We need a toy quadcopter shaped like a twin-tailed fighter jet. It's for the big toy company that takes most of our output, and they sit down with us on price every spring. Plan on 200,000 a year. They want it at $7 from our gate without the handset, and they'll ask for a few percent less each year after that.

Children will fly it in living rooms, so it'll hit walls and drop on hard floors. It should survive a 1 m fall and fly again. No spinning blade may stick out past the outline of the jet, and a rotor caught in a curtain mustn't cook its motor. It should hover for 4.5 minutes on a charge. At half charge I still want lift of at least 1.3 times its weight, or it'll feel dead. Keep it under 50 g. On the table it has to stand and roll like a real plane.

It must fit the customer's tray, which is 290 mm long, 240 mm wide and 85 mm deep, fully assembled. Their 2.4 GHz handset already exists, and so does the USB charging lead, which is for a single 3.7 V cell with a keyed two-pin plug at 2 mm pitch. A parent should be able to swap the battery without tools.

## Design

## What 50 g and 4.5 minutes demand

I design for 41 g. The budget is 10.6 g of motors, 7.7 g of cell, about 10 g of plastic, 6 g of foam, and nearly 7 g for board, connectors, propellers, wire, screws and glue.

- **Hover:** 41 / 4 = 10.3 g, or 0.10 N a rotor.
- **Energy:** a 300 mAh cell holds 0.3 × 3.7 = 1.11 Wh. At 12 W that is 5.5 minutes to empty, so 4.5 minutes uses 81%.
- **Fall:** 0.041 × 9.81 × 1 = 0.40 J, possibly on a wing tip, the nose or one wheel.

## Fitting four rotors into a jet

The blades must stay inside the outline, so each rotor turns in a 49 mm opening through the body. The propellers are 44.6 mm across, which leaves 2.2 mm at the tips.

| Choice | Taken | Rejected | Why it loses |
|---|---|---|---|
| Rotor pattern | Plus: one ahead, one behind, one in each wing | X, with two side by side in front | Two openings need 98 mm plus walls; the forebody is 68 mm wide, and 76 mm if the jet is scaled up to 290 mm |
| Rotor size | 44.6 mm | 36 mm | Hover power rises by 44.6 / 36 to about 15 W; 4.5 minutes then empties the cell |
| Body | Bead foam, cored to a 3.1 mm skin | Moulded plastic shell | Over about 150 cm², one 0.7 mm PP skin weighs 9 g; the foam skin at 60 g/l weighs 3 g before rims |
| Drive | Brushed coreless motors, direct | Brushless motors | Each needs a three-phase controller instead of one transistor, which the $7 does not allow |

The wing rotors stand at x = ±43 mm, the front one 52 mm ahead of them and the rear one 44 mm behind. Equal loads need the centre of mass (52 − 44) / 4 = 2 mm ahead of the wing rotors. The long nose pulls it forward, so the cell lies 8 mm behind them. I estimate 2.4 mm.

Front and rear rotors turn clockwise, the wing rotors anticlockwise. Speed differences alone then steer the craft, without control surfaces.

## What each rotor asks of its motor

| | Needed | Available |
|---|---|---|
| Torque in hover | 0.64 mN m at about 19,500 rpm | 0.8 mN m rated |
| Torque at full throttle | about 1.1 mN m | 2.5 mN m peak for 1 ms at most; just over 1.1 mN m at the 1.85 A limit |
| Current | 1.1 A in hover, 1.8 A full | 2 A motor plug |
| Cell current, four motors | 7.4 A at the limit | 0.3 Ah × 25 C = 7.5 A |

Ideal hover power is 0.52 W a rotor. At 40% rotor efficiency that is 1.3 W at the shaft, and 1.3 / 2,040 rad/s gives the 0.64 mN m. From the cell, 4 × 1.1 A × 73% pulse width × 3.7 V is 12 W.

A full cell should reach 25,500 rpm, so lift is about 41 × (25.5 / 19.5)² = 70 g. At half charge I expect about 60 g. The motor's own bushes carry the 0.17 N of full thrust.

A blocked motor would draw about 3.7 / 0.9 = 4.1 A. The controller holds each motor to 1.85 A and cuts all four when one stays blocked at that current for 0.2 s. Below 1.85 × 0.9 = 1.67 V, about 45% pulse width, a cold blocked motor never reaches it and is not cut, so low throttle needs a cut-off of its own.

Full throttle exceeds the motors' continuous rating and takes nearly all the cell can give, so held on it could overheat both in a child's hands. The controller must therefore allow anything above the rated 0.8 mN m a motor only in bursts, with pauses; the model does not have that limit yet. Before release, a heating test of motors and cell must set the length of both.

## One skeleton under soft foam

The frame is a single moulding: four motor pods, their arms and stays, rims under the openings, a 0.7 mm deck, the cell bay and all screw bosses. One tool and no joints between motors serve the price.

Each can is pushed up into its pod against a lip. The bore starts at 6.9 mm for the 7 mm can, and a barbed ring closes under the can's rim.

Screws cannot pull on foam directly. Eight caps, 5.8 mm across, squeeze it by 0.3 mm and then seat on the frame's bosses.

The legs are glued to the foam, not the frame, so a hard landing goes into the foam first. All three are alike and need one tool. The track is 71 mm and the wheelbase 156 mm.

| Piece | Material | Process | What the process asks |
|---|---|---|---|
| Body, two fins | Foam | Bead-foam moulding | Up to 2° draft; body cored from below; fins moulded flat |
| Frame | PP | Injection moulding | Thin walls, 0.6° draft, channels open underneath |
| Top cover, caps, door, wheels | PP | Injection moulding | Plates and webs of 0.75 mm and up; door barbs formed through holes in the plate |
| Propellers, two hands | PP | Injection moulding | Blades 0.72 mm thick, hub cored from below |
| Legs | PA6 | Injection moulding | Open top and back for the core, side core for the axle holes |
| Flight board | FR4 | Etched, placed, soldered | 0.8 mm board, parts on a level face |

Motors, cell, connectors, switch, axle pins, sponge pads, aerial wire and twelve 1.2 × 4 mm screws are bought.

## Keeping the cell off the electronics

The cell lies in a bay under the board. Two sponges press it lightly and leave room for swelling. In a crash it moves 2.3 mm and meets two flat straps of the frame, before it can reach the motor sockets' pins.

The door has two opposite tabs. Pinching both frees it, so no tool is needed. The cell's plug is of the keyed 2 mm type that the charging lead is for.

## Wires and aerial

Two 0.8 mm leads leave each motor's foot, run in a 2 mm channel under its arm and plug in on top of the board. None crosses the upper surface. The cell's socket hangs on a flying lead with a loop, so it can be pulled out of the bay. The aerial is 31 mm long, a quarter wave at 2.4 GHz, and leaves a corner of the board.

## Building it and opening it again

1. Push the motors into the frame, screw on the board and plug in the leads.
2. Lay on the body and fit the eight caps and screws, then the top cover.
3. Pin the wheels into the legs; glue in legs and fins.
4. Press on the propellers with the cans backed up through the open pod feet. Each hub stops on its shaft's end, 0.9 mm above the pod.
5. Plug in the cell and shut the door.

To reach the board, take out the cover's two screws and the eight in the caps, and lift the body off over the propellers, with its legs and fins. To change a motor, also pull its propeller.

## Check against the brief

| Target | Verdict |
|---|---|
| 290 × 240 × 85 mm | Met: 260 × 210 × 73 mm over nose, missile vanes, fins and wheels |
| Under 50 g | Met on the budget: 41 g; weigh the first shots |
| 4.5 minutes | To be tested; the energy sum leaves 19% |
| 1.3 times its weight at half charge | Missed if it must be held: 0.8 / 0.64 = 1.25 at the motors' rated torque. In bursts to be tested; estimate 60 / 41 = 1.46 |
| Blades inside the outline | Met: all four turn within closed openings |
| Survives a 1 m fall | To be tested, on nose, wing tip and single leg |
| Blocked rotor | Not met at low throttle until the controller has a cut-off there; otherwise to be tested, with cold and hot windings |
| Stands and rolls | Met: three free wheels, 2.7° nose up |
| Handset | Not shown: the buyer must give us its radio protocol, and the board's radio must match. Then to be tested for range |
| Charging lead | Met in voltage, poles and pitch: 3.7 V cell, keyed two-pin plug at 2 mm. Key shape and polarity have to be checked on the customer's lead |
| Battery swap without tools | Met: pinch door and plug |
| 200,000 a year | Not shown: every plastic and foam piece we make is moulded, which suits the number, but cavities, cycle times and assembly hours have to be worked out |
| $7 | Not costed, nor the few percent less each year; both need a priced parts list with labour and tools. Brushed direct drive, the one-piece frame and the common leg serve it |

I accept these weak spots:

- The blades stay 0.72 mm thick to the trailing edge so that the mould fills. Thinner ones would fly longer.
- Legs and fins are glued, so a broken one is not a clean swap.

Still open, and not yet in the model that follows:

- **Lift that can be held:** it misses 1.3 times the weight. Holding that takes 1.3 × 0.64 = 0.83 mN m, just over the motors' rating. The question to the buyer is whether bursts are enough. If not, I have to find a motor rated for 0.83 mN m or bring the craft down to 41 × 1.25 / 1.3 = 39.4 g.
- **Foam density:** at 100 g/l instead of 60 the foam weighs 10 g and the craft 45 g. Lift that can be held then drops to 1.25 × 41 / 45 = 1.14 times the weight, so the moulder has to hold 60 g/l.
- **Controller:** the limit on bursts, and the cut-off for a rotor blocked at low throttle.

design.py (build123d, millimetres) builds the pieces and their assembly, and ends with product, the parts list, where each made piece names the folder of its shop programs. Its other words: bodies: what moves as one, the first standing still; joins: how the copies of a body hold; joints: a tree, each at 0 in the pose drawn; followers: pushed along until they touch; rolls: how it runs on the floor; cables: drawn only; order: each copy with the way it comes from, and how far; show: about six seconds of the product at work; along: threaded on before the wire is fixed; limbs: a latch, tab or flap that bends as part of its piece; yearly: how many are made in a year; spec: the ratings, loads, sizes and flows of such a product; drives: what moves each axis; balances: it walks, flies, swims or balances; tolerances: datums, sizes and fits that matter, by piece. Part 1 of 2:

FILE: design.py
"""Foam fighter-jet quadcopter: four coreless rotors in a plus layout."""

import math
from functools import cache

from build123d import *

# The airframe is laid out level, nose to -y and port wing to +x; STANCE stands it on its wheels.

# Rotors: centre, bearing from the bay, angle of the blades, hand (1 turns anticlockwise from above)
ROTOR_SIDE, ROTOR_FRONT, ROTOR_REAR = 43, 52, 44
ROTORS = {
    "front": ((0, -ROTOR_FRONT), -90, 68, -1),
    "port": ((ROTOR_SIDE, 0), 0, 48, 1),
    "rear": ((0, ROTOR_REAR), 90, 14, -1),
    "starboard": ((-ROTOR_SIDE, 0), 180, -39, 1),
}
DUCT_R = 24.5
DECK_Z = 31  # the face on which the foam lies

FOAM_DRAFT, FOAM_PLAY, GLUE_GAP = 2, 0.2, 0.05
GROOVE_W, GROOVE_DEPTH = 1.0, 0.5
WING_CREST_Y, WING_CREST_Z, WING_ARCH_R, ANHEDRAL = 22, 43.8, 950, 7.5
WING_T, WING_EDGE_R, WING_TIP = 4.5, 1.5, 96
PLANFORM = [  # x, y, corner radius
    (0, -126, 0), (10, -126, 0), (30.3, -95, 16), (34, -49.2, 5), (WING_TIP, -1.2, 0), (WING_TIP, 36.7, 0), (39.5, 49.5, 1.8),
    (61.5, 70, 5), (61.5, 88.5, 4), (30, 85.5, 12), (12.5, 64, 0), (0, 50, 0)]
FOREBODY = [  # y, half width, keel, chine, crown, fullness of the top
    (-172, 1, 26.4, 27.2, 27.9, 2), (-171.2, 2, 26.1, 27.3, 28.6, 2), (-169.5, 3.3, 25.8, 27.5, 29.5, 2), (-166, 5.2, 25.4, 27.8, 31.2, 2),
    (-161, 7, 25, 28.2, 33, 2), (-154, 8.7, 24.6, 28.7, 34.7, 2.1), (-145, 10.1, 23.9, 29.1, 36.6, 2.2), (-135, 11.2, 23, 29.3, 39.4, 2.3),
    (-124, 12.2, 22, 29.3, 42.2, 2.2), (-112, 13.4, 21.3, 30.1, 45, 2), (-100, 14.3, 21.8, 31.4, 47.7, 1.8), (-88, 15, 23, 32.8, 49.3, 1.6),
    (-78, 15, 24.4, 34, 48.6, 1.4), (-68, 15, 26, 35, 47.2, 1.3)]
KEEL_FULLNESS = 1.9
CANOPY = [
    (-132, 8.8, 30, 34, 39.8, 2.5), (-127, 9.6, 31, 36, 43.6, 2.4), (-121, 10.1, 32, 38, 47.8, 2.3), (-114, 10.3, 33, 39.5, 50.7, 2.2),
    (-106, 10.4, 34, 41, 52, 2.2), (-98, 10.2, 35, 42, 51.5, 2.1), (-91, 9.4, 36, 42.5, 50.2, 2), (-85, 7.7, 37, 43, 49, 2)]
VENT_PIPS = [  # small domes on the canopy, the marks of steam vents
    (1, -101), (1, -111), (1, -121), (8, -99), (8, -106), (8, -115), (7, -125), (-7.5, -97), (-6.5, -104), (-6.5, -112), (-6.5, -120), (-5, -125)]
PIP_R, PIP_H = 0.45, 0.25
CANOPY_PLAN = [(0, -129.5, 0), (7.8, -129, 2), (9.2, -104, 60), (8.8, -88, 7), (0, -87.5, 0)]
HUMP_X = (0, 4.5, 9.5, 14.5, 20, 26)
HUMP = [  # y, then the height at each of HUMP_X
    (-50, 41, 40.8, 40.1, 39.2, 37.8, 35.5), (-36, 43.3, 43.1, 42.5, 41.5, 39.8, 36.8), (-22, 45, 44.8, 44.3, 43.3, 41.4, 37.8),
    (-8, 46, 45.9, 45.6, 44.7, 42.4, 38.4), (6, 45.6, 45.7, 46, 45.2, 42.7, 38.6), (20, 44.2, 44.9, 46.2, 45.1, 42.4, 38.6),
    (38, 44, 44.4, 45, 43.8, 41.4, 38.4)]
BELLY = [(0, -79), (21, -73), (26.5, -56), (29, -42), (49, -29), (57, -20), (63, 14), (53, 25), (45.5, 32), (45, 45.5), (31, 46), (30, 63.5), (21, 63.5), (0, 48)]
BELLY_SLOPE = 15
BRIDGE_R, BRIDGE_TOP = 29.5, 39
NOZZLE_X, NOZZLE_Z = 5.7, 33
NOZZLE = [(60, 7.4, 22.6, NOZZLE_Z, 41.4, 2.2), (67, 7.2, 23.2, NOZZLE_Z, 41, 2.2), (73, 6.9, 24.4, NOZZLE_Z, 40.5, 2.2), (78, 6.3, 26, NOZZLE_Z, 40, 2.2)]
INTAKE_X = 38.3
INTAKE = [(-45.5, 3.5, 28.5, 33.2, 34, 2), (-44, 5.5, 26.5, 33.3, 34.5, 2), (-41, 8, 25.5, 33.5, 35, 2), (-36, 10, 26, 33.8, 35.3, 2),
          (-30, 10, 28.4, 34.1, 35.5, 2), (-24, 9, 31.6, 34.4, 35.7, 2)]
MISSILE_X, MISSILE_Z, MISSILE_R = 98, 28.3, 4.9
MISSILE_NOSE, MISSILE_SHOULDER, MISSILE_TAIL, MISSILE_BANDS = -13.3, -1, 41, (0, 9, 23)
VANE_T, VANE_TIP, VANE_FROM = 2.4, 7, 27

# Panel lines, in plan
WING_LINES = [
    [(70, -9), (90.5, 7), (90.5, 27), (84, 33)], [(90.5, 18), (85, 23)], [(56, -23), (47.5, -28.5)], [(41.2, -41.6), (38, -33), (37, -26)],
    [(31, -24), (31, -32.5)], [(30, -41.5), (29.5, -49)], [(45, 42), (66, 38)], [(16, -73.5), (15.7, -100), (14.6, -113)],
    *[[(74 - 4 * k, 35.5), (70 - 4 * k, 29)] for k in range(5)]]
TAIL_LINES = [[(38, 52), (58.5, 71), (58.5, 84)], *[[(46 + 3 * k, 76), (46 + 3 * k, 81)] for k in range(3)]]
HONEYCOMB = [  # on the strakes
    [(30, -72), (25.5, -72), (24, -65)], [(25.5, -72), (24.5, -74.5), (19.5, -76.5), (18.5, -80.5), (16, -81.5)],
    [(18.5, -80.5), (23, -83), (24, -86.5), (28, -83), (28, -75.5), (24.5, -74.5)], [(24, -86.5), (23, -89.5), (16, -92.5)],
    [(23, -89.5), (24, -93.5), (27.3, -94.3)], [(24, -93.5), (22.7, -97.5), (17.5, -105)], [(25.3, -98.5), (16.6, -111.7)]]
FAIRING, FAIRING_W, FAIRING_H = [(33.4, 26), (33.4, 62)], 2, 0.9  # a ridge along each fin's root
HUMP_LINES = [
    [(21, -15), (21, -31)], [(18, -18), (9, -16.8)], [(18, -21), (7.5, -19.6)], [(18, -24), (7.5, -22.6)], [(18, -27), (11.5, -26.1)],
    [(5.7, 8), (5.7, 17)], [(22, 17), (22, 28)]]
NOSE_LINES = [
    [(0, -133), (7.3, -133), (6.8, -149), (4, -152.6), (0, -149.5)], [(0, -136.5), (4.2, -141.5), (0, -146)], [(7, -143), (2.2, -147.6)],
    [(7.4, -152), (3, -157), (0, -154)]]
NOSE_DIAMOND_Y, NOSE_DIAMOND = -141.4, 2

# Openings under the power key and, in the rear duct's wall, for the lamps
HATCH_W, HATCH_L, HATCH_Y = 22.4, 15, -4.7
LAMP_WINDOW_W, LAMP_WINDOW_TOP = 11, 35.5
# The foam is cored from below, with rims along its edges and collars round ducts and screws; the nose's tip is solid
SKIN, SCREW_COLLAR_D = 3.1, 9.4
KEEL = [(-158, 23.5), (-149, 26), (-127.4, 26), (-126.2, 24), (-108.5, 24), (-107.5, 27.4), (-78, 30.6), (-66, 30.7)]  # y, z of the flat belly that rims the hollows
NOSE_HOLLOWS = [
    [(-148, 5, 5, 24, 32.2, 3), (-137, 6.6, 5, 24, 35, 3), (-126.4, 7.6, 5, 24, 38.6, 2.5)],
    [(-108.3, 10.2, 5, 27, 48.2, 1.85), (-99, 10.9, 5, 27, 48.2, 1.9), (-89, 11.5, 5, 27, 45.8, 2), (-80.2, 11.6, 5, 27, 44.6, 1.9)]]
WING_POCKET = [(49.5, -32.6, 1), (92, 0.3, 2), (92, 42, 0), (47.5, 50.5, 0), (47.5, 20, 0), (49.5, -20, 0)]
CENTRE_POCKET = [(-1, -32, 0), (20, -38, 0), (30, -39, 0), (38, -39, 1), (42, -36, 0), (38, 22.4, 0), (22, 22.4, 1), (22, 34, 0), (-1, 24, 0)]
STRAKE_POCKET = [(15.3, -111.5, 0.5), (27.3, -93, 12), (29.5, -62, 0), (15.3, -62, 0)]
TAIL_POCKET = [(33.5, 50.5, 1), (36, 50.5, 1), (58.2, 71.4, 3), (58.2, 92, 0), (19, 92, 0), (19, 69, 0), (33.5, 67, 2)]
SLOTS = [(MISSILE_X, 17.5, 2.6, 40, 30), (35.5, -32.8, 15, 14.6, DECK_Z + 0.2)]  # under missile and intake: x, y, width, length, top

# Fins, drawn flat: x runs aft, y up the fin. They and the legs are set with contact glue for foam
FIN_X, FIN_Z, FIN_LEAN, FIN_T, FIN_EDGE_R, FIN_GROOVE = 28.4, 40, 33, 3.6, 1.5, 0.3
FIN_OUTLINE = [(18, -8, 0), (70, -8, 0), (58.5, 46, 6), (40, 46, 4)]
FIN_LINES = [[(27, 4), (43, 39.5), (56.5, 39.5)], [(32, 5), (45.5, 34.5), (51, 34.5), (52.5, 10.5), (62.5, 10.5)]]
TAB_YS, TAB_L, TAB_IN, TAB_FOOT, TAB_Z = (29.5, 58.5), 7, 25.6, 2.1, 35.6  # two glued tabs

# Frame
DRAFT = 0.6
DECK_T, RING_T, RING_Z = 0.7, 0.7, 28.4
SKIRT = [(-57, RING_Z), (-31, 19.6), (-29, 17.4), (-26, 17.4)]  # y, z of its lower edge
POD_R, POD_Z, POD_TOP, POD_LIP, POD_EYE = 4.45, 11.6, 30.6, 0.9, 4
POD_GRIP, POD_BARB = 0.1, 0.25  # the top of the drafted bore and a bead grip the can's ends, and a barbed ring closes under its rim
POD_SCATTER = 0.06  # of the bore, each way
POD_SLOT_W, POD_SLOT_TOP, POD_WINDOW_Z, POD_WINDOW_AT = 1.6, 16.5, 27.2, 65
STAY_W, STAY_H, STAY_Z, STAY_RISE, STAY_AT = 0.9, 1.2, 23.7, 5.3, 40
ARM_W, ARM_TOP, ARM_ROOF, ARM_BOTTOM, ARM_KNEE, ARM_FOOT = 4, 29.4, 0.8, 26, 13, 7.8
CHANNEL_W, CHANNEL_NOTCH = 2, 13.8  # open underneath, for the motor leads
PINCH_AT, PINCH_GAP = (15, 21), 1.5  # ribs that grip the leads
DECK_WINDOW = [(0, -11, 0), (13, -11, 0), (20.5, -22, 2), (12, -33, 0), (0, -33, 0)]
FASTENERS = [(74.3, -0.5, 29.3), (43, -30.4, DECK_Z), (27, -36.7, DECK_Z), (42.4, 29, DECK_Z)]  # x, y, top of the ear; on both sides
EAR_W, EAR_T, BOSS_D = 4, 0.8, 2.6
POST_YS, POST_D, POST_TOP = (-21.2, 10.6), 2.6, 42.8  # they carry the top cover

# The cell lies across the back of its bay, to balance the nose; its connector lies ahead of a partition
BAY_W, BAY_L, BAY_Y, BAY_Z, BAY_WALL, BAY_R, BAY_LEAD_IN = 34.4, 31.2, 3.6, 19.5, 0.7, 2, 0.3
CELL_T, CELL_W, CELL_L, CELL_PLAY, CELL_LEAD_D = 6.5, 20, 31.5, 0.55, 1.2
CELL_Y = BAY_Y + BAY_L / 2 - BAY_WALL - CELL_PLAY - CELL_W / 2
PARTITION_Y, PARTITION_L = CELL_Y - CELL_W / 2 - CELL_PLAY - BAY_WALL / 2, 17
BEAM_Z, SPINE_W, SPINE_Z = 27, 3.6, 29  # the partition's head beam, and a ribbed spine over the cell
BAY_NOTCHES = [(9, 1, 9), (6.2, -1, 4), (12, -1, 4)]  # x, end, width: for fingers behind the cell, for air ahead; on both sides
PAD_W, PAD_L, PAD_T, PAD_X, PAD_Y = 6.5, 10, 6.5, 5.4, 5.2  # two soft sponges under the board press the cell with 0.4 N and leave it room to swell

# The door comes off when its two opposite tabs are pinched with 3 N: each rocks on two straps and swings its barb off the sill
DOOR_T, DOOR_PLAY, DOOR_RIB_L, DOOR_RIB_H = 0.8, 0.25, 23, 1.6
LATCH_Y, LATCH_SILL, LATCH_BARB, LATCH_BARB_W, LATCH_HEAD = 7.6, 23.7, 0.75, 3.4, 3.3
LATCH_W, LATCH_T, LATCH_TAB_H, LATCH_LAND, STRAP_W, STRAP_L, DOOR_SLIT = 10, 1.25, 4, 0.45, 3, 5, 1
GUIDE_W, GUIDE_H, GUIDE_RAMP = 6, 6, 3
DOOR_VENTS, VENT_W = [(-8.6, 28), (-4.5, 28), (-0.4, 22), (4.6, 21), (10.6, 21), (15.6, 22)], 2.8  # y, length

# Screws and the caps that spread their load on the foam
SCREW_D, SCREW_L, SCREW_HEAD_D, SCREW_HEAD_H, PILOT_D, CLEAR_D = 1.2, 4, 2.3, 1, 0.9, 1.4
PILOT_L = 3.6
CAP_D, CAP_H, CAP_FLOOR, CAP_SINK, HEAD_ROOM = 5.8, 2, 0.9, 0.7, 2.7
CAP_SQUEEZE = 0.3  # into the foam, before the cap seats on its boss

# Top cover with the power key
COVER_T, COVER_BOSS_D, COVER_BOSS_FLOOR = 0.8, 4.6, 0.8
COVER_SOCKET, PILOT_PLAY = 0.8, 0.2  # each boss slips over its post
COVER_PLAN = [(0, -25.5, 0), (3.3, -25.5, 1), (3.3, -14.7, 1.5), (13.6, -14, 6), (14.2, 5.5, 4), (3.3, 5.5, 1.5), (3.3, 15.5, 1), (0, 15.5, 0)]
KEY_W, KEY_L, KEY_R, KEY_ROOT_Y = 18.4, 12.2, 1.5, 1.2
KEY_SLIT, KEY_NECK, PLUNGER_D, KEY_PLAY = 0.8, 6.6, 1.8, 0.3

HUB_R, HUB_Z, HUB_SHOULDER, HUB_TOP = 3.4, 31.5, 34.5, 37.5
HUB_GRIP, HUB_SCATTER = 0.05, 0.03  # pressed on with about 35 N while the can's rear rim is backed up through the pod's foot
HUB_WALL, HUB_CORE_H = 0.75, 3.4  # cored from below
BLADE_Z, BLADE_T, BLADE_CAMBER = 33.2, 0.72, 0.05
# An aerofoil with an elliptical nose; behind it the blade keeps the least wall that the mould fills
AEROFOIL = [(0, 1), (0.25, 1), (0.5, 1), (0.75, 1), (0.87, 0.96), (0.93, 0.8), (0.97, 0.56), (1, 0.28)]  # share of the chord from the trailing edge, of the thickness
BLADE = [(2, 3.6, 28), (5, 5.6, 28), (8, 7.8, 25), (11, 8.6, 21), (14, 8.4, 18), (17, 7.6, 16), (20, 6.2, 14), (21.6, 4.6, 13), (22.3, 2.6, 13)]  # radius, chord, pitch angle

# Undercarriage: three like legs
AXLES = {"nose": (0, -117.3, 4.4), "port": (35.6, 38.4, 11.8), "starboard": (-35.6, 38.4, 11.8)}
WHEEL_R, WHEEL_T, WHEEL_HUB_D, WHEEL_HUB_W, WHEEL_PLAY = 6.2, 1.8, 3, 2.9, 0.2
WHEEL_RIM, WHEEL_WEB = 1, 0.75
LEG_W, LEG_L, LEG_Z, LEG_TOP, LEG_R, LEG_WALL, LEG_FLOOR = 12, 11.4, 7.4, 19.6, 1.6, 0.6, 0.7
FLANGE_W, FLANGE_L, FLANGE_R, SPIGOT_H = 17.4, 13.6, 4.5, 2.5  # each leg is open at the back, and glued by its flange and spigot
NOSE_SOCKET_TOP, MAIN_SOCKET_TOP = 41.5, 35
FORK_GAP, FORK_T, FORK_L, FORK_R = 3.2, 1.1, 8.6, 2.6
PIN_D, PIN_L, PIN_GRIP, KNURL_D, KNURL_L = 1.2, 6, 0.01, 1.4, 1.3  # the knurl bites into one cheek

# Motors: coreless 7 x 16 with the fast winding, two of each hand, ordered with 100 mm leads and a plug
MOTOR_D, MOTOR_L, SHAFT_D, SHAFT_OUT, MOTOR_NOSE, LEAD_D = 7, 16, 1, 5, 2.5, 0.8
MOTOR_Z = POD_TOP - POD_LIP
HUB_BORE_L = MOTOR_Z + SHAFT_OUT - HUB_Z  # the propeller stops on the shaft's end, 0.9 mm above the pod

# Flight board: it lies on the bay, located by a peg and the rear post and held by two screws; a tongue carries the lamps into the rear duct
BOARD_W, BOARD_L, BOARD_T, BOARD_R, BOARD_Y, BOARD_Z = 25, 30.4, 0.8, 1.5, 0.6, DECK_Z
BOARD_TOP = BOARD_Z + BOARD_T
TONGUE_W, TONGUE_Y, TONGUE_R = 8, 18.6, 1
BOARD_SCREWS = [(side * 10, PARTITION_Y) for side in (1, -1)]
PEG_Y, PEG_D, PEG_H = BAY_Y - BAY_L / 2 + BAY_WALL / 2, 1.4, 1.8
BOARD_HOLES = [*[(x, y, CLEAR_D) for x, y in BOARD_SCREWS], (0, PEG_Y, PEG_D + PILOT_PLAY), (0, POST_YS[1], POST_D + 2 * PILOT_PLAY)]
SWITCH_Y, SWITCH_W, SWITCH_L, SWITCH_BODY_H, SWITCH_H, SWITCH_BUTTON_D, SWITCH_TRAVEL = -7.5, 4.2, 3.2, 1.8, 2.5, 2.4, 0.25
MOTOR_SOCKETS = {"front": (9.6, -8.2), "port": (9.6, 3.4), "rear": (-9.6, 12), "starboard": (-9.6, 3.4)}  # upright, on top
MOTOR_PLUG = (4.25, 3.2, 4.2, 1.25)  # PicoBlade: width, depth, height, pitch
SOCKET_PIN_L, PIN_ROOM = 2.3, 0.5  # the sockets' pins pass through the board
GUARD_W, GUARD_T, GUARD_TOP = 2.2, 0.7, BOARD_TOP - SOCKET_PIN_L - PIN_ROOM  # two flat straps under them stop the cell in a crash
BOSS_RAMP = 0.5  # under the board screws' bosses, where the cell's edge slides by
CELL_PADS, CELL_PAD_PITCH = (5.2, -7.4), 4.2  # holes for the flying lead
CELL_PLUG = (5.9, 4.5, 6, 2)  # solid round pins at 2.0 mm
CELL_SOCKET = (-3.5, -7.4, BAY_Z + CELL_PLUG[1] / 2)  # the back of the socket, which lies across the bay
PLUG_WALL, PLUG_FLOOR, PLUG_PROUD, PLUG_GRIP, PLUG_LEAD_IN = 0.45, 1.2, 1.5, 0.05, 0.3
AERIAL_AT, AERIAL_BEARING, AERIAL_L, AERIAL_D, AERIAL_H, AERIAL_DROOP = (-11.1, -13.2), 222, 31, 0.7, 1.6, 3

ABOVE = (Align.CENTER, Align.CENTER, Align.MIN)
BELOW = (Align.CENTER, Align.CENTER, Align.MAX)
NOSE_UP = math.degrees(math.atan2(AXLES["port"][2] - AXLES["nose"][2], AXLES["port"][1] - AXLES["nose"][1]))
STANCE = Pos(0, 0, WHEEL_R - (Rot(-NOSE_UP, 0, 0) * Pos(AXLES["nose"])).position.Z) * Rot(-NOSE_UP, 0, 0)


def tan(degrees):
    return math.tan(math.radians(degrees))


def both_sides(rows):
    return [(side * x, *rest) for side in (1, -1) for x, *rest in rows]


def rounded_outline(corners, mirrored=False):
    """A face from corners (x, y, radius), mirrored about the centre line if asked."""
    with BuildSketch() as outline:
        with BuildLine():
            Polyline(*[c[:2] for c in corners], close=True)
        make_face()
        for x, y, radius in corners:
            if radius:
                fillet(outline.vertices().sort_by_distance((x, y, 0))[0], radius)
        if mirrored:
            mirror(about=Plane.YZ)
    return outline.sketch


def strokes(lines, mirrored=False, width=GROOVE_W):
    """Round-ended grooves along polylines."""
    with BuildSketch() as grooves:
        for line in lines:
            for (x0, y0), (x1, y1) in zip(line, line[1:]):
                with Locations(((x0 + x1) / 2, (y0 + y1) / 2)):
                    SlotCenterToCenter(math.hypot(x1 - x0, y1 - y0), width, rotation=math.degrees(math.atan2(y1 - y0, x1 - x0)))
        if mirrored:
            mirror(about=Plane.YZ)
    return grooves.sketch


def column(sketch, z0, z1, less=None):
    """The prism of a plan sketch between two heights, less a solid that forms its floor."""
    with BuildPart() as prism:
        with BuildSketch(Plane.XY.offset(z0)):
            add(sketch)
        extrude(amount=z1 - z0, dir=(0, 0, 1))
        if less:
            add(less, mode=Mode.SUBTRACT)
    return prism.part


def drafted(x, y, width, length, radius, z0, z1, flare):
    """A round-cornered block that has its sizes at z0 and widens toward z1 by the angle flare."""
    with BuildPart() as block:
        with BuildSketch(Plane.XY.offset(z0)):
            with Locations((x, y)):
                RectangleRounded(width, length, radius) if radius else Rectangle(width, length)
        extrude(amount=z1 - z0, taper=-flare)
    return block.part


def peg(x, y, d, z0, z1, flare):
    """A cone that has diameter d at z0 and widens toward z1 by the angle flare."""
    radii = (d / 2, d / 2 + abs(z1 - z0) * tan(flare))
    with BuildPart() as cone:
        with Locations((x, y, min(z0, z1))):
            Cone(*(radii if z1 > z0 else radii[::-1]), abs(z1 - z0), align=ABOVE)
    return cone.part


# ---------------------------------------------------------------- foam

def streamlined(rows, x=0):
    """A smooth body along y through rows (y, half width, keel, chine, crown, fullness of the top)."""
    turns = [k * math.pi / 8 for k in range(9)]
    with BuildPart() as shape:
        for y, half, keel, chine, crown, fullness in rows:
            with BuildSketch(Plane.XZ.offset(-y)):
                with BuildLine():
                    for rise, n in ((crown - chine, fullness), (keel - chine, KEEL_FULLNESS)):
                        reach = [(abs(math.cos(t)) ** n + abs(math.sin(t)) ** n) ** (-1 / n) for t in turns]
                        points = [Vector(x + half * r * math.cos(t), chine + rise * r * math.sin(t)) for r, t in zip(reach, turns)]
                        lean = half * (0.1 + max(2 - n, 0))  # draft at the chine
                        ends = [Vector(-lean, way * rise) * turns[1] for way in (1, -1)]
                        add(Edge.make_spline(points, ends, parameters=list(range(9)), scale=False))
                make_face()
        loft()
    return shape.part


def wing_z(x, y):
    """Height of the wing's upper face."""
    return WING_CREST_Z - abs(x) * tan(ANHEDRAL) - (y - WING_CREST_Y) ** 2 / (2 * WING_ARCH_R)


def seat_z(x, y):
    """Height at which a screw cap bears on its boss."""
    return round(wing_z(x, y) - CAP_SINK, 1)


@cache
def under_wing(depth, thick=60):
    """What lies under the port wing's upper face, from a depth down: arched fore and aft, and drooping to the tip."""
    section = Plane(origin=(0, WING_CREST_Y, WING_CREST_Z - depth), x_dir=(0, 1, 0), z_dir=(1, 0, -tan(ANHEDRAL)))
    with BuildPart() as slab:
        with BuildSketch(section):
            with Locations((0, -WING_ARCH_R)):
                Circle(WING_ARCH_R)
                Circle(WING_ARCH_R - thick, mode=Mode.SUBTRACT)
            Rectangle(460, 200, mode=Mode.INTERSECT)
        extrude(amount=160, both=True)
    return slab.part


def wing():
    """Strake, wing and tailplane of the port side, with the belly, intake and missile."""
    with BuildPart() as belly:
        with BuildSketch(Plane.XY.offset(DECK_Z)):
            Polygon(*BELLY, align=None)
        extrude(amount=12, taper=-BELLY_SLOPE)
        add(under_wing(WING_T / 2), mode=Mode.INTERSECT)
        split(bisect_by=Plane.YZ)
    with BuildPart() as half:
        add(column(rounded_outline(PLANFORM), 0, 60))
        add(under_wing(0, WING_T), mode=Mode.INTERSECT)
        rim = [e for f in half.faces().sort_by(SortBy.AREA)[-2:] for e in f.edges()]
        fillet([e for e in rim if 12 < e.center().X < WING_TIP - 0.1], WING_EDGE_R)
        add([belly.part, missile(), streamlined(INTAKE, INTAKE_X)])
        add(column(strokes([FAIRING], width=FAIRING_W), 36, 60) & under_wing(-FAIRING_H))
        add(column(strokes(WING_LINES + TAIL_LINES + HONEYCOMB), 20, 60, under_wing(GROOVE_DEPTH)), mode=Mode.SUBTRACT)
    return half.part


@cache
def missile():
    """The port missile, with an upright and a sideways vane."""
    level = Plane(origin=(MISSILE_X, 0, MISSILE_Z))
    upright = Plane(origin=level.origin, x_dir=(0, 0, 1), z_dir=(-1, 0, 0))
    with BuildPart() as store:
        with BuildSketch(level):
            with BuildLine():
                Spline((0, MISSILE_NOSE), (0.68 * MISSILE_R, MISSILE_NOSE + 4), (MISSILE_R, MISSILE_SHOULDER), tangents=((1, 0), (0, 1)))
                Polyline((MISSILE_R, MISSILE_SHOULDER), (MISSILE_R, MISSILE_TAIL), (0, MISSILE_TAIL), (0, MISSILE_NOSE))
            make_face()
            fillet(vertices().sort_by_distance((MISSILE_R, MISSILE_TAIL, 0))[0], 1.5)
            with Locations(*[(MISSILE_R, y) for y in MISSILE_BANDS]):
                Rectangle(GROOVE_DEPTH, GROOVE_W, mode=Mode.SUBTRACT)
        revolve(axis=Axis(level.origin, (0, 1, 0)))
        for plane in (level, upright):
            with BuildSketch(plane):
                add(rounded_outline([(2, VANE_FROM, 0), (VANE_TIP, VANE_FROM + 8, 2), (VANE_TIP, MISSILE_TAIL - 0.6, 1.2), (2, MISSILE_TAIL - 0.6, 0)]))
            extrude(amount=VANE_T / 2, both=True)
    return store.part


def vent_pips():
    """The centres of the small domes on the canopy."""
    canopy = streamlined(CANOPY)
    tops = [max(canopy.find_intersection_points(Axis((x, y, 0), (0, 0, 1))), key=lambda hit: hit[0].Z) for x, y in VENT_PIPS]
    return [point - normal * (PIP_R - PIP_H) for point, normal in tops]


def forebody():
    """The nose with its engraved panel and flat belly, and the canopy in its groove."""
    skin = streamlined(FOREBODY)
    with BuildSketch() as engraving:
        add(rounded_outline(CANOPY_PLAN, mirrored=True))
        offset(amount=GROOVE_W)
        add(strokes(NOSE_LINES, mirrored=True))
        with Locations((0, NOSE_DIAMOND_Y)):
            Rectangle(NOSE_DIAMOND, NOSE_DIAMOND, rotation=45)
    with BuildPart() as nose:
        add(skin)
        add(column(engraving.sketch, 30, 60, Pos(0, 0, -GROOVE_DEPTH) * skin), mode=Mode.SUBTRACT)
        add(streamlined(CANOPY) & column(rounded_outline(CANOPY_PLAN, mirrored=True), 35, 60))
        with BuildSketch(Plane.YZ):
            Polygon((KEEL[0][0], 0), (KEEL[-1][0], 0), *KEEL[::-1], align=None)
        extrude(amount=20, both=True, mode=Mode.SUBTRACT)
    return nose.part


@cache
def hump(drop=0):
    """The back between the four ducts, which parts aft into two engine nacelles."""
    with BuildPart() as back:
        for y, *heights in HUMP:
            ridge = [(x, z - drop) for x, z in zip(HUMP_X, heights)]
            ridge = [(-x, z) for x, z in ridge[:0:-1]] + ridge
            with BuildSketch(Plane.XZ.offset(-y)):
                with BuildLine():
                    add(Edge.make_spline([Vector(p) for p in ridge], parameters=[x for x, _ in ridge]))
                    Polyline(ridge[-1], (HUMP_X[-1], DECK_Z + 3 - drop), (-HUMP_X[-1], DECK_Z + 3 - drop), ridge[0])
                make_face()
        loft()
    return back.part


def tail():
    """The bridge behind the rear duct, with its two exhaust nozzles."""
    with BuildPart() as bridge:
        with BuildSketch(Plane(origin=(0, ROTOR_REAR, 0), x_dir=(1, 1, 0), z_dir=(1, -1, 0))):
            add(rounded_outline([(DUCT_R - 2, DECK_Z, 0), (BRIDGE_R - 0.3, DECK_Z, 1), (BRIDGE_R, NOZZLE_Z + 0.6, 0), (BRIDGE_R - 0.4, BRIDGE_TOP, 2), (DUCT_R - 2, BRIDGE_TOP, 0)]))
        revolve(axis=Axis((0, ROTOR_REAR, 0), (0, 0, 1)), revolution_arc=90)
        add([streamlined(NOZZLE, side * NOZZLE_X) for side in (1, -1)])
    return bridge.part


def ear_plan(x, y, play=0):
    """The tongue from a ring to one of the eight screw bosses."""
    cx, cy = min((centre for centre, *_ in ROTORS.values()), key=lambda c: math.dist(c, (x, y)))
    with BuildSketch() as ear:
        with Locations(Location((x, y), math.degrees(math.atan2(cy - y, cx - x)))):
            Circle(EAR_W / 2 + play)
            Rectangle(math.dist((cx, cy), (x, y)) - DUCT_R + 1, EAR_W + 2 * play, align=(Align.MIN, Align.CENTER))
    return ear.sketch


def fin_tabs(play=0):
    """The port fin's two wedge-shaped tabs."""
    with BuildPart() as tabs:
        for y in TAB_YS:
            for rise in (0, 6):
                with BuildSketch(Plane.XY.offset(TAB_Z + rise - play)):
                    with Locations((TAB_IN - play - rise * tan(FOAM_DRAFT), y)):
                        Rectangle(TAB_FOOT + 2 * play + rise * tan(FIN_LEAN), TAB_L + 2 * play + 2 * rise * tan(FOAM_DRAFT), align=(Align.MIN, Align.CENTER))
            loft(ruled=True)
    return tabs.part


def nose_hollow(rows):
    """A vault under the nose, with drafted ends."""
    with BuildPart() as hollow:
        add(streamlined(rows))
        add(drafted(0, (rows[0][0] + rows[-1][0]) / 2, 40, rows[-1][0] - rows[0][0] - 0.2, 0, 18, 50, -FOAM_DRAFT), mode=Mode.INTERSECT)
    return hollow.part


def pocket(corners, ceiling):
    """A pocket in the port side, between the collars of the ducts and screws."""
    with BuildPart() as hollow:
        with BuildSketch(Plane.XY.offset(WING_CREST_Z)):
            add(rounded_outline(corners))
        extrude(amount=-24, taper=-DRAFT)
        add(ceiling, mode=Mode.INTERSECT)
        add([peg(*centre, 2 * (DUCT_R + SKIN) - 0.6, 20, 50, FOAM_DRAFT) for centre, *_ in ROTORS.values()], mode=Mode.SUBTRACT)
        add([peg(x, y, SCREW_COLLAR_D - 0.6, 20, 50, FOAM_DRAFT) for x, y, _ in FASTENERS], mode=Mode.SUBTRACT)
        split(bisect_by=Plane.YZ)
    return hollow.part


def pockets():
    """Under wing, tailplane, strake, missile and intake, and under the back, where the board, its plugs and the aerial lie."""
    port = [pocket(WING_POCKET, under_wing(SKIN)), pocket(TAIL_POCKET, under_wing(SKIN)),
            pocket(STRAKE_POCKET, under_wing(SKIN)), pocket(CENTRE_POCKET, under_wing(SKIN) + hump(SKIN + COVER_T)),
            *[drafted(x, y, width, length, 1.2, top, 20, FOAM_DRAFT) for x, y, width, length, top in SLOTS]]
    return port + [hollow.mirror(Plane.YZ) for hollow in port]


def lamp_window():
    return drafted(0, TONGUE_Y - 1, LAMP_WINDOW_W, 7, 0, LAMP_WINDOW_TOP, DECK_Z - 2, FOAM_DRAFT)


def leg_section(inset=0):
    """Width, length and corner radius of a leg's box at its top."""
    flare = 2 * (LEG_TOP - LEG_Z) * tan(DRAFT)
    return LEG_W + flare - 2 * inset, LEG_L + flare - 2 * inset, LEG_R - inset


def underside_seats():
    """What the foam leaves free from below: for the rings, the screw bosses, the lamps and the legs, and in the nose."""
    seats = [peg(*centre, 2 * (DUCT_R + RING_T + FOAM_PLAY), DECK_Z, 20, FOAM_DRAFT) for centre, *_ in ROTORS.values()]
    for x, y, top in both_sides(FASTENERS):
        with BuildPart() as recess:
            with BuildSketch(Plane.XY.offset(top)):
                add(ear_plan(x, y, FOAM_PLAY))
            extrude(amount=-8, taper=-FOAM_DRAFT)
        seats += [recess.part, peg(x, y, BOSS_D + 2 * FOAM_PLAY, seat_z(x, y) + CAP_SQUEEZE, top - 1, FOAM_DRAFT)]
    seats += [drafted(x, y, FLANGE_W + 2 * FOAM_PLAY, FLANGE_L + 2 * FOAM_PLAY, FLANGE_R, z + LEG_TOP, DECK_Z - 1, FOAM_DRAFT) for x, y, z in AXLES.values() if x]
    seats += [drafted(x, y, *leg_section(-GLUE_GAP), z + LEG_TOP - 0.1, MAIN_SOCKET_TOP if x else NOSE_SOCKET_TOP, -FOAM_DRAFT) for x, y, z in AXLES.values()]
    return seats + [nose_hollow(rows) for rows in NOSE_HOLLOWS] + [lamp_window()]


def topside_seats():
    """What the foam leaves free from above: the ducts, the hatch and the seats of cover bosses, screw caps and fins."""
    seats = [peg(*centre, 2 * DUCT_R, DECK_Z, 56, FOAM_DRAFT) for centre, *_ in ROTORS.values()]
    seats += [drafted(0, HATCH_Y, HATCH_W, HATCH_L, 3, LAMP_WINDOW_TOP + 3, 56, FOAM_DRAFT)]
    seats += [peg(0, y, COVER_BOSS_D + 2 * FOAM_PLAY, LAMP_WINDOW_TOP + 3, 56, FOAM_DRAFT) for y in POST_YS]
    seats += [peg(x, y, CAP_D + FOAM_PLAY, seat_z(x, y) + CAP_SQUEEZE, 56, FOAM_DRAFT) for x, y, _ in both_sides(FASTENERS)]
    return seats + [fin_tabs(GLUE_GAP), fin_tabs(GLUE_GAP).mirror(Plane.YZ)]


def make_body():
    """Bead foam, moulded in one piece."""
    port = wing()
    with BuildSketch() as cover_seat:
        add(rounded_outline(COVER_PLAN, mirrored=True))
        offset(amount=FOAM_PLAY)
    with BuildPart() as body:
        add([port, port.mirror(Plane.YZ), hump(), tail()])
        add(column(strokes(HUMP_LINES, mirrored=True), 36, 60, hump(GROOVE_DEPTH)), mode=Mode.SUBTRACT)
        add(column(cover_seat.sketch, 36, 60, hump(COVER_T)), mode=Mode.SUBTRACT)
        add(forebody())
        add(topside_seats(), mode=Mode.SUBTRACT)
        add(underside_seats(), mode=Mode.SUBTRACT)
        add(pockets(), mode=Mode.SUBTRACT)
        with Locations(*vent_pips()):
            Sphere(PIP_R)
    return body.part


def fin_plane(side):
    return Plane(origin=(side * FIN_X, 0, FIN_Z), x_dir=(0, side, 0), z_dir=(side, 0, -tan(FIN_LEAN)))


@cache
def make_port_fin():
    with BuildPart() as fin:
        with BuildSketch():
            add(rounded_outline(FIN_OUTLINE))
        extrude(amount=FIN_T / 2, both=True)
        fillet([e for e in fin.edges().filter_by(Plane.XY) if e.center().Y > FIN_OUTLINE[0][1] + 1], FIN_EDGE_R)
        for face in (FIN_T / 2 - FIN_GROOVE, -FIN_T / 2):
            add(column(strokes(FIN_LINES), face, face + FIN_GROOVE), mode=Mode.SUBTRACT)
        add(fin_plane(1).location.inverse() * (under_wing(0) - fin_tabs()), mode=Mode.SUBTRACT)
    return fin.part


def make_starboard_fin():
    with BuildPart() as fin:
        add(make_port_fin())
        mirror(about=Plane.YZ, mode=Mode.REPLACE)
    return fin.part


# ---------------------------------------------------------------- frame

def stay_points(lift=0):
    """Three points of a stay's arc, from the pod out to the ring."""
    return (POD_R - 0.4, STAY_Z + lift), (14, STAY_Z + 0.22 * STAY_RISE + lift), (DUCT_R + RING_T / 2, STAY_Z + STAY_RISE + lift)


def under_arm(drop, reach, width):
    """What lies under an arm's curved back, from the pod inboard along -x."""
    with BuildPart() as space:
        with BuildSketch(Plane.XZ):
            with BuildLine():
                Spline((-POD_R + 0.6, STAY_Z - 1.6 * drop), (-ARM_KNEE, ARM_TOP - drop), tangents=((-1, 0.7), (-1, 0)))
                Polyline((-ARM_KNEE, ARM_TOP - drop), (-reach, ARM_TOP - drop), (-reach, 0), (-POD_R + 0.6, 0), (-POD_R + 0.6, STAY_Z - 1.6 * drop))
            make_face()
        extrude(amount=width / 2, both=True)
    return space.part


def arm_reach(centre):
    """From a rotor's axis to the middle of the bay's wall."""
    x, y = centre
    return (abs(x) - BAY_W / 2 if x else abs(y - BAY_Y) - BAY_L / 2) + BAY_WALL / 2


def arm(reach):
    """The arm from a pod to the bay, with a gusset down the pod."""
    with BuildPart() as beam:
        add(under_arm(0, reach, 2 * ARM_W))
        if DUCT_R + RING_T < reach < DUCT_R + 3 * RING_T:  # fills the gap between a side ring and the bay
            with Locations((-DUCT_R - RING_T / 2, 0, ARM_BOTTOM)):
                Box(reach - DUCT_R - RING_T / 2, 2 * ARM_W, DECK_Z - DECK_T - ARM_BOTTOM, align=(Align.MAX, Align.CENTER, Align.MIN))
        with BuildSketch(Plane.XZ):
            add(rounded_outline([(-ARM_FOOT, 0, 0), (-ARM_FOOT, POD_Z, 0), (-ARM_FOOT - 0.8, ARM_BOTTOM - 5, 6), (-ARM_KNEE, ARM_BOTTOM, 4), (-ROTOR_FRONT, ARM_BOTTOM, 0), (-ROTOR_FRONT, 0, 0)]))
        extrude(amount=ARM_W, both=True, mode=Mode.SUBTRACT)
        add(drafted(0, 0, 2 * ROTOR_FRONT, ARM_W, 0, DECK_Z, POD_Z, -DRAFT), mode=Mode.INTERSECT)
    return beam.part


def lead_channel(reach):
    """The way of a motor's leads: out of the pod's foot, up the gusset and along the arm into the bay."""
    with BuildPart() as channel:
        add(under_arm(ARM_ROOF, reach + 1.2, 2 * ARM_W))
        add(peg(0, 0, 2 * POD_R + 0.3, STAY_Z + 4, 0, -DRAFT), mode=Mode.SUBTRACT)
        Box(POD_R + 1, 2 * ARM_W, CHANNEL_NOTCH, align=(Align.MAX, Align.CENTER, Align.MIN))
        add(drafted(0, 0, 2 * ROTOR_FRONT, CHANNEL_W, 0, ARM_TOP, 0, DRAFT), mode=Mode.INTERSECT)
        with Locations(*[(-at, side * (PINCH_GAP / 2 + 0.6), ARM_BOTTOM) for at in PINCH_AT for side in (1, -1)]):
            Cylinder(0.6, ARM_TOP - ARM_BOTTOM, align=ABOVE, mode=Mode.SUBTRACT)
    return channel.part


def pod_windows():
    """Two cooling windows at the top of a pod."""
    return [Rot(0, 0, side * POD_WINDOW_AT) * drafted(POD_R, 0, 2.6, POD_SLOT_W, 0, POD_WINDOW_Z, POD_TOP + 1, 2) for side in (1, -1)]


@cache
def pod():
    """A motor pod with its ring and two stays; the motor is pressed in from below, against the lip."""
    bore, rim = (MOTOR_D - POD_GRIP) / 2, MOTOR_Z - MOTOR_L
    relief = bore + (MOTOR_L - 2) * tan(DRAFT)
    flare = (DECK_Z - RING_Z) * tan(FOAM_DRAFT)
    with BuildPart() as unit:
        for side in (1, -1):
            with BuildSketch(Plane(origin=(0, 0, 0), x_dir=(1, side * tan(STAY_AT), 0), z_dir=(side * tan(STAY_AT), -1, 0))):
                with BuildLine():
                    upper, lower = ThreePointArc(*stay_points(STAY_H / 2)), ThreePointArc(*stay_points(-STAY_H / 2))
                    Line(upper @ 0, lower @ 0)
                    Line(upper @ 1, lower @ 1)
                make_face()
            extrude(amount=STAY_W / 2, both=True)
        with BuildSketch(Plane.XZ):
            add(rounded_outline([
                (relief + 0.03, POD_Z, 0), (POD_R - (STAY_Z - POD_Z) * tan(1), POD_Z, 0), (POD_R, STAY_Z, 0), (POD_R - (POD_TOP - STAY_Z) * tan(2), POD_TOP, 0.7),
                (POD_EYE / 2, POD_TOP, 0), (POD_EYE / 2, MOTOR_Z, 0), (bore, MOTOR_Z, 0),
                (relief, rim + 2, 0), (bore, rim + 1.2, 0), (bore + 0.02, rim, 0), (relief - POD_BARB, rim - 0.2, 0)]))
            Polygon((DUCT_R, RING_Z), (DUCT_R + RING_T, RING_Z), (DUCT_R + RING_T + flare, DECK_Z), (DUCT_R + flare, DECK_Z), align=None)
        revolve(axis=Axis.Z)
        add(drafted(0, 0, POD_SLOT_W, 3 * POD_R, 0, POD_SLOT_TOP, POD_Z - 1, 2), mode=Mode.SUBTRACT)  # slits that let the foot spring
        add(pod_windows(), mode=Mode.SUBTRACT)
    return unit.part


def skirt():
    """The front ring's wall, drawn down toward the bay."""
    ledge = RING_Z + 0.7
    with BuildPart() as wall:
        add(peg(0, -ROTOR_FRONT, 2 * (DUCT_R + RING_T + 0.1), DECK_Z - DECK_T / 2, SKIRT[-1][1], -0.8))
        add([peg(0, -ROTOR_FRONT, 2 * (DUCT_R - 0.25), ledge, SKIRT[-1][1], 0.8), peg(0, -ROTOR_FRONT, 2 * DUCT_R + RING_T, ledge, DECK_Z, DRAFT)], mode=Mode.SUBTRACT)
        with BuildSketch(Plane.YZ):
            Polygon(*SKIRT, (SKIRT[-1][0], DECK_Z), (SKIRT[0][0], DECK_Z), align=None)
        extrude(amount=2 * DUCT_R, both=True, mode=Mode.INTERSECT)
    return wall.part


def latch_windows(grow=0):
    return [drafted(side * (BAY_W - BAY_WALL) / 2, LATCH_Y, 1.6 + 2 * grow, LATCH_BARB_W + 1 + 2 * grow, 0, LATCH_SILL - grow, DECK_Z + 1, 1) for side in (1, -1)]


def over_guards(drop=0):
    """The room for the sockets' pins above each guard strap, between a board screw's boss and the rear wall."""
    front, rear = PARTITION_Y + BOSS_D / 2 + PIN_ROOM, BAY_Y + BAY_L / 2 - BAY_WALL - PIN_ROOM
    return [drafted(x, (front + rear) / 2, GUARD_W + 1, rear - front, 0, GUARD_TOP - drop, DECK_Z + 1, 5) for x, _ in BOARD_SCREWS]


def bay():
    """Walls that locate the cell, with a chamfered mouth and two guard straps; the partition and the spine also carry the board."""
    inner = (BAY_W - 2 * BAY_WALL, BAY_L - 2 * BAY_WALL, BAY_R - BAY_WALL)
    rear = BAY_Y + BAY_L / 2 - BAY_WALL / 2
    with BuildPart() as box:
        add(drafted(0, BAY_Y, BAY_W, BAY_L, BAY_R, BAY_Z, DECK_Z, DRAFT))
        add(drafted(0, BAY_Y, *inner, BAY_Z, DECK_Z, -DRAFT), mode=Mode.SUBTRACT)
        chamfer(box.faces().sort_by(Axis.Z)[0].inner_wires()[0].edges(), BAY_LEAD_IN)
        add([drafted(x, BAY_Y + end * BAY_L / 2, width, 4, 0, BEAM_Z, BAY_Z - 1, 2) for x, end, width in both_sides(BAY_NOTCHES)], mode=Mode.SUBTRACT)
        with BuildPart() as partition:
            add(drafted(0, PARTITION_Y, PARTITION_L, BAY_WALL, 0, BAY_Z, DECK_Z, DRAFT))
            chamfer(partition.faces().sort_by(Axis.Z)[0].edges().sort_by(Axis.Y)[-1], BAY_LEAD_IN)
            add(drafted(0, PARTITION_Y, BAY_W - BAY_WALL, BAY_WALL + 2 * (BEAM_Z - BAY_Z) * tan(DRAFT), 0, BEAM_Z, DECK_Z, DRAFT))
        add(drafted(0, (PARTITION_Y + rear) / 2, BAY_WALL, rear - PARTITION_Y, 0, SPINE_Z, DECK_Z, 1))
        with Locations((0, (PARTITION_Y + rear) / 2, DECK_Z)):
            Box(SPINE_W, rear - PARTITION_Y, DECK_T, align=BELOW)
        with BuildPart() as bosses:
            add([peg(x, y, BOSS_D, BOARD_Z - PILOT_L - DECK_T, DECK_Z, 1) for x, y in BOARD_SCREWS])
            chamfer(bosses.edges().group_by(Axis.Z)[0], BOSS_RAMP)
        add([drafted(x, (PARTITION_Y + rear) / 2, GUARD_W, rear - PARTITION_Y, 0, GUARD_TOP - GUARD_T, DECK_Z, DRAFT) for x, _ in BOARD_SCREWS])
        add(over_guards(), mode=Mode.SUBTRACT)
        add(peg(0, PEG_Y, PEG_D + 1, ARM_TOP - ARM_ROOF / 2, DECK_Z, 1))
    return box.part


def make_frame():
    """One polypropylene moulding: rings, pods, arms, deck, cell bay, posts and screw bosses."""
    places = [(Location(centre, bearing), arm_reach(centre)) for centre, bearing, *_ in ROTORS.values()]
    window = rounded_outline(DECK_WINDOW, mirrored=True)
    with BuildPart() as frame:
        with BuildSketch(Plane.XY.offset(DECK_Z)):
            Polygon(*[centre for centre, *_ in ROTORS.values()], align=None)
            with Locations(*[centre for centre, *_ in ROTORS.values()]):
                Circle(DUCT_R + RING_T / 2, mode=Mode.SUBTRACT)
            with Locations((0, BAY_Y)):
                RectangleRounded(BAY_W - BAY_WALL, BAY_L - BAY_WALL, BAY_R, mode=Mode.SUBTRACT)
            add(window, mode=Mode.SUBTRACT)
        extrude(amount=-DECK_T)
        add([place * piece for place, reach in places for piece in (pod(), arm(reach))] + [skirt(), bay()])
        add([place * lead_channel(reach) for place, reach in places] + latch_windows(), mode=Mode.SUBTRACT)
        for x, y, top in both_sides(FASTENERS):
            with BuildSketch(Plane.XY.offset(top)):
                add(ear_plan(x, y))
                with Locations(*[centre for centre, *_ in ROTORS.values()]):
                    Circle(DUCT_R + RING_T / 2, mode=Mode.SUBTRACT)
            extrude(amount=-EAR_T)
            add(peg(x, y, BOSS_D, seat_z(x, y), top, 1))
        add([peg(0, y, POST_D, POST_TOP, foot, DRAFT) for y, foot in zip(POST_YS, (ARM_TOP, DECK_Z))])
        with BuildSketch(Plane.XZ.offset(-PEG_Y)):
            Polygon((0, DECK_Z), (PEG_D / 2, DECK_Z), (PEG_D / 2 - 0.02, BOARD_TOP), (PEG_D / 4, DECK_Z + PEG_H), (0, DECK_Z + PEG_H), align=None)
        revolve(axis=Axis((0, PEG_Y, 0), (0, 0, 1)))
        with Locations(*[(x, y, seat_z(x, y)) for x, y, _ in both_sides(FASTENERS)], *[(0, y, POST_TOP) for y in POST_YS], *[(x, y, BOARD_Z) for x, y in BOARD_SCREWS]):
            Cone(PILOT_D / 2 + 0.05 - PILOT_L * tan(0.8), PILOT_D / 2 + 0.05, PILOT_L, align=BELOW, mode=Mode.SUBTRACT)
            Cone(PILOT_D / 2, PILOT_D / 2 + 0.25, 0.3, align=BELOW, mode=Mode.SUBTRACT)
    return frame.part


def make_top_cover():
    """Flush with the back; a slit leaves the power key on a springy neck."""
    with BuildSketch() as plan:
        add(rounded_outline(COVER_PLAN, mirrored=True))
        with BuildSketch(mode=Mode.SUBTRACT):
            with Locations((0, KEY_ROOT_Y - KEY_L / 2)):
                RectangleRounded(KEY_W + 2 * KEY_SLIT, KEY_L + 2 * KEY_SLIT, KEY_R + KEY_SLIT)
                RectangleRounded(KEY_W, KEY_L, KEY_R, mode=Mode.SUBTRACT)
            with Locations((0, KEY_ROOT_Y)):
                Rectangle(KEY_NECK, 3, mode=Mode.SUBTRACT)
    with BuildPart() as cover:
        add(column(plan.sketch, 36, 50, hump(COVER_T)))
        add([peg(0, y, COVER_BOSS_D, POST_TOP - COVER_SOCKET, 50, DRAFT) for y in POST_YS])
        add(peg(0, SWITCH_Y, PLUNGER_D, BOARD_TOP + SWITCH_H + KEY_PLAY, 50, 1))
        add(hump(), mode=Mode.INTERSECT)
        add([peg(0, y, HEAD_ROOM, POST_TOP + COVER_BOSS_FLOOR, 50, DRAFT) for y in POST_YS], mode=Mode.SUBTRACT)
        add([peg(0, y, POST_D + PILOT_PLAY, POST_TOP, POST_TOP - 2 * COVER_SOCKET, 15) for y in POST_YS], mode=Mode.SUBTRACT)
        with Locations(*[(0, y, POST_TOP) for y in POST_YS]):
            Hole(CLEAR_D / 2)
    return cover.part

def make_screw_cap():
    with BuildPart() as cap:
        Cylinder(CAP_D / 2, CAP_H, align=ABOVE)
        fillet(cap.edges().group_by(Axis.Z)[-1], 0.8)
        with Locations((0, 0, CAP_H)):
            CounterBoreHole(CLEAR_D / 2, HEAD_ROOM / 2, CAP_H - CAP_FLOOR)
    return cap.part


def upright(inner, width, height, ramp, lean):
    """A tongue that stands on the door outside the bay's wall, at +x; its ramp leads the door in."""
    outer = inner + LATCH_T
    with BuildPart() as tongue:
        with BuildSketch(Plane.XZ):
            Polygon((inner, -DOOR_T), (outer, -DOOR_T), (outer, 0), (outer - height * tan(DRAFT), height), (outer - LATCH_LAND, height),
                    (inner + (height - ramp) * tan(DRAFT), height - ramp), (inner, 0), align=None)
        extrude(amount=width, both=True)
        with BuildSketch(Plane.YZ):
            Polygon((-width / 2, -DOOR_T), (width / 2, -DOOR_T), (width / 2, 0), (width / 2 - height * tan(lean), height),
                    (height * tan(lean) - width / 2, height), (-width / 2, 0), align=None)
        extrude(amount=BAY_W, mode=Mode.INTERSECT)
    return tongue.part


def under_barb(grow=0):
    """The way through the door's plate to a barb's underside."""
    sill = LATCH_SILL + DOOR_PLAY - BAY_Z
    return drafted(BAY_W / 2 + DOOR_PLAY - 0.9, 0, 2 + 2 * grow, LATCH_BARB_W + 0.3 + 2 * grow, 0, sill + grow, -DOOR_T - 1, 1)


def latch():
    """A rocker on two straps: a square barb above the plate, a finger tab below."""
    inner, tip, sill = BAY_W / 2 + DOOR_PLAY, BAY_W / 2 - LATCH_BARB, LATCH_SILL + DOOR_PLAY - BAY_Z
    top = sill + LATCH_HEAD
    with BuildPart() as rocker:
        add(upright(inner, LATCH_W, top, LATCH_HEAD / 2, 18))
        with BuildSketch(Plane.XZ):
            Polygon((tip, sill), (inner + LATCH_T / 2, sill), (inner + LATCH_T - LATCH_LAND, top), (tip, sill + 0.5), align=None)
        extrude(amount=LATCH_BARB_W / 2, both=True)
        with BuildSketch(Plane.XY.offset(-DOOR_T)):
            with Locations((inner + LATCH_T / 2 + 0.1, 0)):
                Rectangle(LATCH_T - 0.2, LATCH_W)
        extrude(amount=-LATCH_TAB_H, taper=1.5)
        fillet(rocker.faces().sort_by(Axis.Z)[0].edges().filter_by(Axis.X), 2)
        with Locations(*[(inner, side * (LATCH_W - STRAP_W) / 2) for side in (1, -1)]):
            Box(STRAP_L, STRAP_W, DOOR_T, align=(Align.MAX, Align.CENTER, Align.MAX))
        add(under_barb(), mode=Mode.SUBTRACT)
    return rocker.part


def make_door():
    """Floor of the cell bay, flat inside; its latches and guides pass outside the walls and never meet the cell."""
    middle, root = LATCH_Y - BAY_Y, BAY_W / 2 + DOOR_PLAY - STRAP_L
    with BuildPart() as door:
        with BuildSketch():
            RectangleRounded(BAY_W, BAY_L, BAY_R)
            Rectangle(GUIDE_W, BAY_L + 2 * DOOR_PLAY)
            for y, length in DOOR_VENTS:
                with Locations((0, y - BAY_Y)):
                    SlotOverall(length, VENT_W, mode=Mode.SUBTRACT)
            with Locations(*[(side * (root + STRAP_L), middle) for side in (1, -1)]):
                Rectangle(2 * STRAP_L, LATCH_W + 2 * DOOR_SLIT, mode=Mode.SUBTRACT)
        extrude(amount=-DOOR_T)
        with BuildSketch(Plane.XY.offset(-DOOR_T)):
            with Locations((0, middle)):
                SlotOverall(DOOR_RIB_L, DOOR_T)
        extrude(amount=-DOOR_RIB_H, taper=1)
        with Locations(*[Location((0, middle), turn) for turn in (0, 180)]):
            add(latch())
        with Locations(*[Location((0, 0), turn) for turn in (90, 270)]):
            add(upright(BAY_L / 2 + DOOR_PLAY, GUIDE_W, GUIDE_H, GUIDE_RAMP, 8))
    return door.part


def make_cell_pad():
    with BuildPart() as pad:
        with BuildSketch():
            RectangleRounded(PAD_W, PAD_L, 1)
        extrude(amount=PAD_T)
    return pad.part


# ---------------------------------------------------------------- propellers and undercarriage

def blade_line(chord, pitch, side=0):
    """From the trailing to the leading edge: a blade's camber line, or its upper (1) or lower (-1) face."""
    c, s = math.cos(math.radians(pitch)), math.sin(math.radians(pitch))
    points = []
    for station, share in AEROFOIL:
        along, bow = (station - 0.5) * chord, BLADE_CAMBER * chord * (4 * station * (1 - station) - 0.5)
        lift = side * share * BLADE_T / 2 / c
        points.append((along * c - bow * s, BLADE_Z - HUB_Z + lift + along * s + bow * c))
    return points


@cache
def make_propeller_ccw():
    stations = [station for station, _ in AEROFOIL]
    with BuildPart() as blade:
        for radius, chord, pitch in BLADE:
            with BuildSketch(Plane.YZ.offset(radius)):
                with BuildLine():
                    upper, lower = (Edge.make_spline([Vector(p) for p in blade_line(chord, pitch, side)], parameters=stations) for side in (1, -1))
                    add([upper, lower])
                    Line(upper @ 0, lower @ 0)
                    Line(upper @ 1, lower @ 1)
                make_face()
        loft()
    bore, shoulder, top = (SHAFT_D - HUB_GRIP) / 2, HUB_SHOULDER - HUB_Z, HUB_TOP - HUB_Z
    with BuildPart() as propeller:
        with BuildSketch(Plane.XZ):
            with BuildLine():
                Polyline((0.5, top), (0, top), (0, HUB_BORE_L), (bore, HUB_BORE_L), (bore, 0.3), (bore + 0.3, 0), (HUB_R - 0.3, 0), (HUB_R, 0.3), (HUB_R, shoulder))
                TangentArc((HUB_R, shoulder), (0.5, top), tangent=(-0.05, 1))
            make_face()
        revolve(axis=Axis.Z)
        with PolarLocations(0, 2):
            add(blade.part)
        add(peg(0, 0, 2 * (HUB_R - HUB_WALL - 0.1), HUB_CORE_H, -1, 1) - peg(0, 0, SHAFT_D + 2 * HUB_WALL, -1, HUB_CORE_H + 1, 1), mode=Mode.SUBTRACT)
    return propeller.part


def make_propeller_cw():
    with BuildPart() as propeller:
        add(make_propeller_ccw())
        mirror(about=Plane.XZ, mode=Mode.REPLACE)
    return propeller.part


def leg_hollow(grow=0):
    """The inside of a leg's box, and its open back."""
    top, floor = LEG_TOP + SPIGOT_H, LEG_Z + LEG_FLOOR - grow
    return [drafted(0, 0, *leg_section(LEG_WALL - grow), top, floor, -DRAFT),
            drafted(0, FLANGE_L / 2, LEG_W - 2 * (LEG_R - grow), FLANGE_L, 0, top, floor, -DRAFT)]


def make_leg():
    """A box with a flange that bears on the foam, and a fork for the wheel; the origin lies on the axle."""
    with BuildPart() as leg:
        with BuildSketch(Plane.YZ):
            add(rounded_outline([(-FORK_L / 2, LEG_Z, 0), (-FORK_R, -FORK_R, FORK_R - 0.2), (FORK_R, -FORK_R, FORK_R - 0.2), (FORK_L / 2, LEG_Z, 0)]))
        extrude(amount=LEG_W, both=True)
        add(drafted(0, 0, FORK_GAP + 2 * FORK_T, LEG_L, 0, LEG_Z, -LEG_Z, -DRAFT), mode=Mode.INTERSECT)
        add(drafted(0, 0, FORK_GAP, LEG_L, 0, LEG_Z, -LEG_Z, DRAFT), mode=Mode.SUBTRACT)
        with BuildPart() as box:
            add(drafted(0, 0, LEG_W, LEG_L, LEG_R, LEG_Z, LEG_TOP, DRAFT))
            fillet(box.edges().group_by(Axis.Z)[0], 0.6)
            with BuildSketch(Plane.XY.offset(LEG_TOP)):
                RectangleRounded(FLANGE_W, FLANGE_L, FLANGE_R)
            extrude(amount=-LEG_FLOOR)
            add(drafted(0, 0, *leg_section(), LEG_TOP, LEG_TOP + SPIGOT_H, 0))
            chamfer(box.edges().group_by(Axis.Z)[-1], 0.3)
            add(leg_hollow(), mode=Mode.SUBTRACT)
        Cylinder((PIN_D - PIN_GRIP) / 2, LEG_W, rotation=(0, 90, 0), mode=Mode.SUBTRACT)
    return leg.part


def make_wheel():
    with BuildPart() as wheel:
        Cylinder(WHEEL_R, WHEEL_T)
        fillet(wheel.edges().filter_by(GeomType.CIRCLE), 0.55)
        with Locations((0, 0, WHEEL_T / 2), (0, 0, -WHEEL_T / 2)):
            Cylinder(WHEEL_R - WHEEL_RIM, WHEEL_T - WHEEL_WEB, mode=Mode.SUBTRACT)
        Cylinder(WHEEL_HUB_D / 2, WHEEL_HUB_W)
        Hole((PIN_D + WHEEL_PLAY) / 2)
        chamfer([e for e in wheel.edges().filter_by(GeomType.CIRCLE) if e.radius < PIN_D], 0.2)
    return wheel.part


def make_axle_pin():
    with BuildPart() as pin:
        Cylinder(PIN_D / 2, PIN_L, align=ABOVE)
        chamfer(pin.edges().filter_by(GeomType.CIRCLE), 0.15)
        with BuildSketch(Plane.XY.offset(PIN_L - 0.2)):
            with PolarLocations(KNURL_D / 2 - 0.16, 8):
                RegularPolygon(0.16, 4)
        extrude(amount=0.2 - KNURL_L)
    return pin.part


def make_screw():
    with BuildPart() as screw:
        with BuildSketch(Plane.XZ):
            Polygon((0, -SCREW_L), (0.1, -SCREW_L), (SCREW_D / 2, 0.8 * SCREW_D - SCREW_L), (SCREW_D / 2, 0), (SCREW_HEAD_D / 2, 0),
                    (SCREW_HEAD_D / 2, 0.58), (0.75, SCREW_HEAD_H), (0, SCREW_HEAD_H), align=None)
        revolve(axis=Axis.Z)
        with Locations((0, 0, SCREW_HEAD_H)):
            with PolarLocations(0, 2, angular_range=180):
                Box(1.3, 0.3, 0.5, align=BELOW, mode=Mode.SUBTRACT)  # cross recess
    return screw.part


# ---------------------------------------------------------------- electrics

def make_motor_can():
    with BuildPart() as can:
        Cylinder(MOTOR_D / 2, MOTOR_L, align=BELOW)
        fillet(can.edges().group_by(Axis.Z)[-1], 0.4)
        Cylinder(MOTOR_NOSE / 2, 0.5, align=ABOVE)  # front bush
        with Locations((0, 0, -MOTOR_L)):
            Cylinder(MOTOR_D / 2 - 0.5, 0.8, mode=Mode.SUBTRACT)  # the brush cap lies inside the rim
        with Locations((0, 0, 0.5)):
            Cylinder(SHAFT_D / 2 + 0.03, MOTOR_L - 1.5, align=BELOW, mode=Mode.SUBTRACT)
    return can.part


def make_motor_shaft():
    with BuildPart() as shaft:
        with Locations((0, 0, SHAFT_OUT)):
            Cylinder(SHAFT_D / 2, SHAFT_OUT + MOTOR_L - 3, align=BELOW)
        chamfer(shaft.edges().group_by(Axis.Z)[-1], 0.1)
    return shaft.part
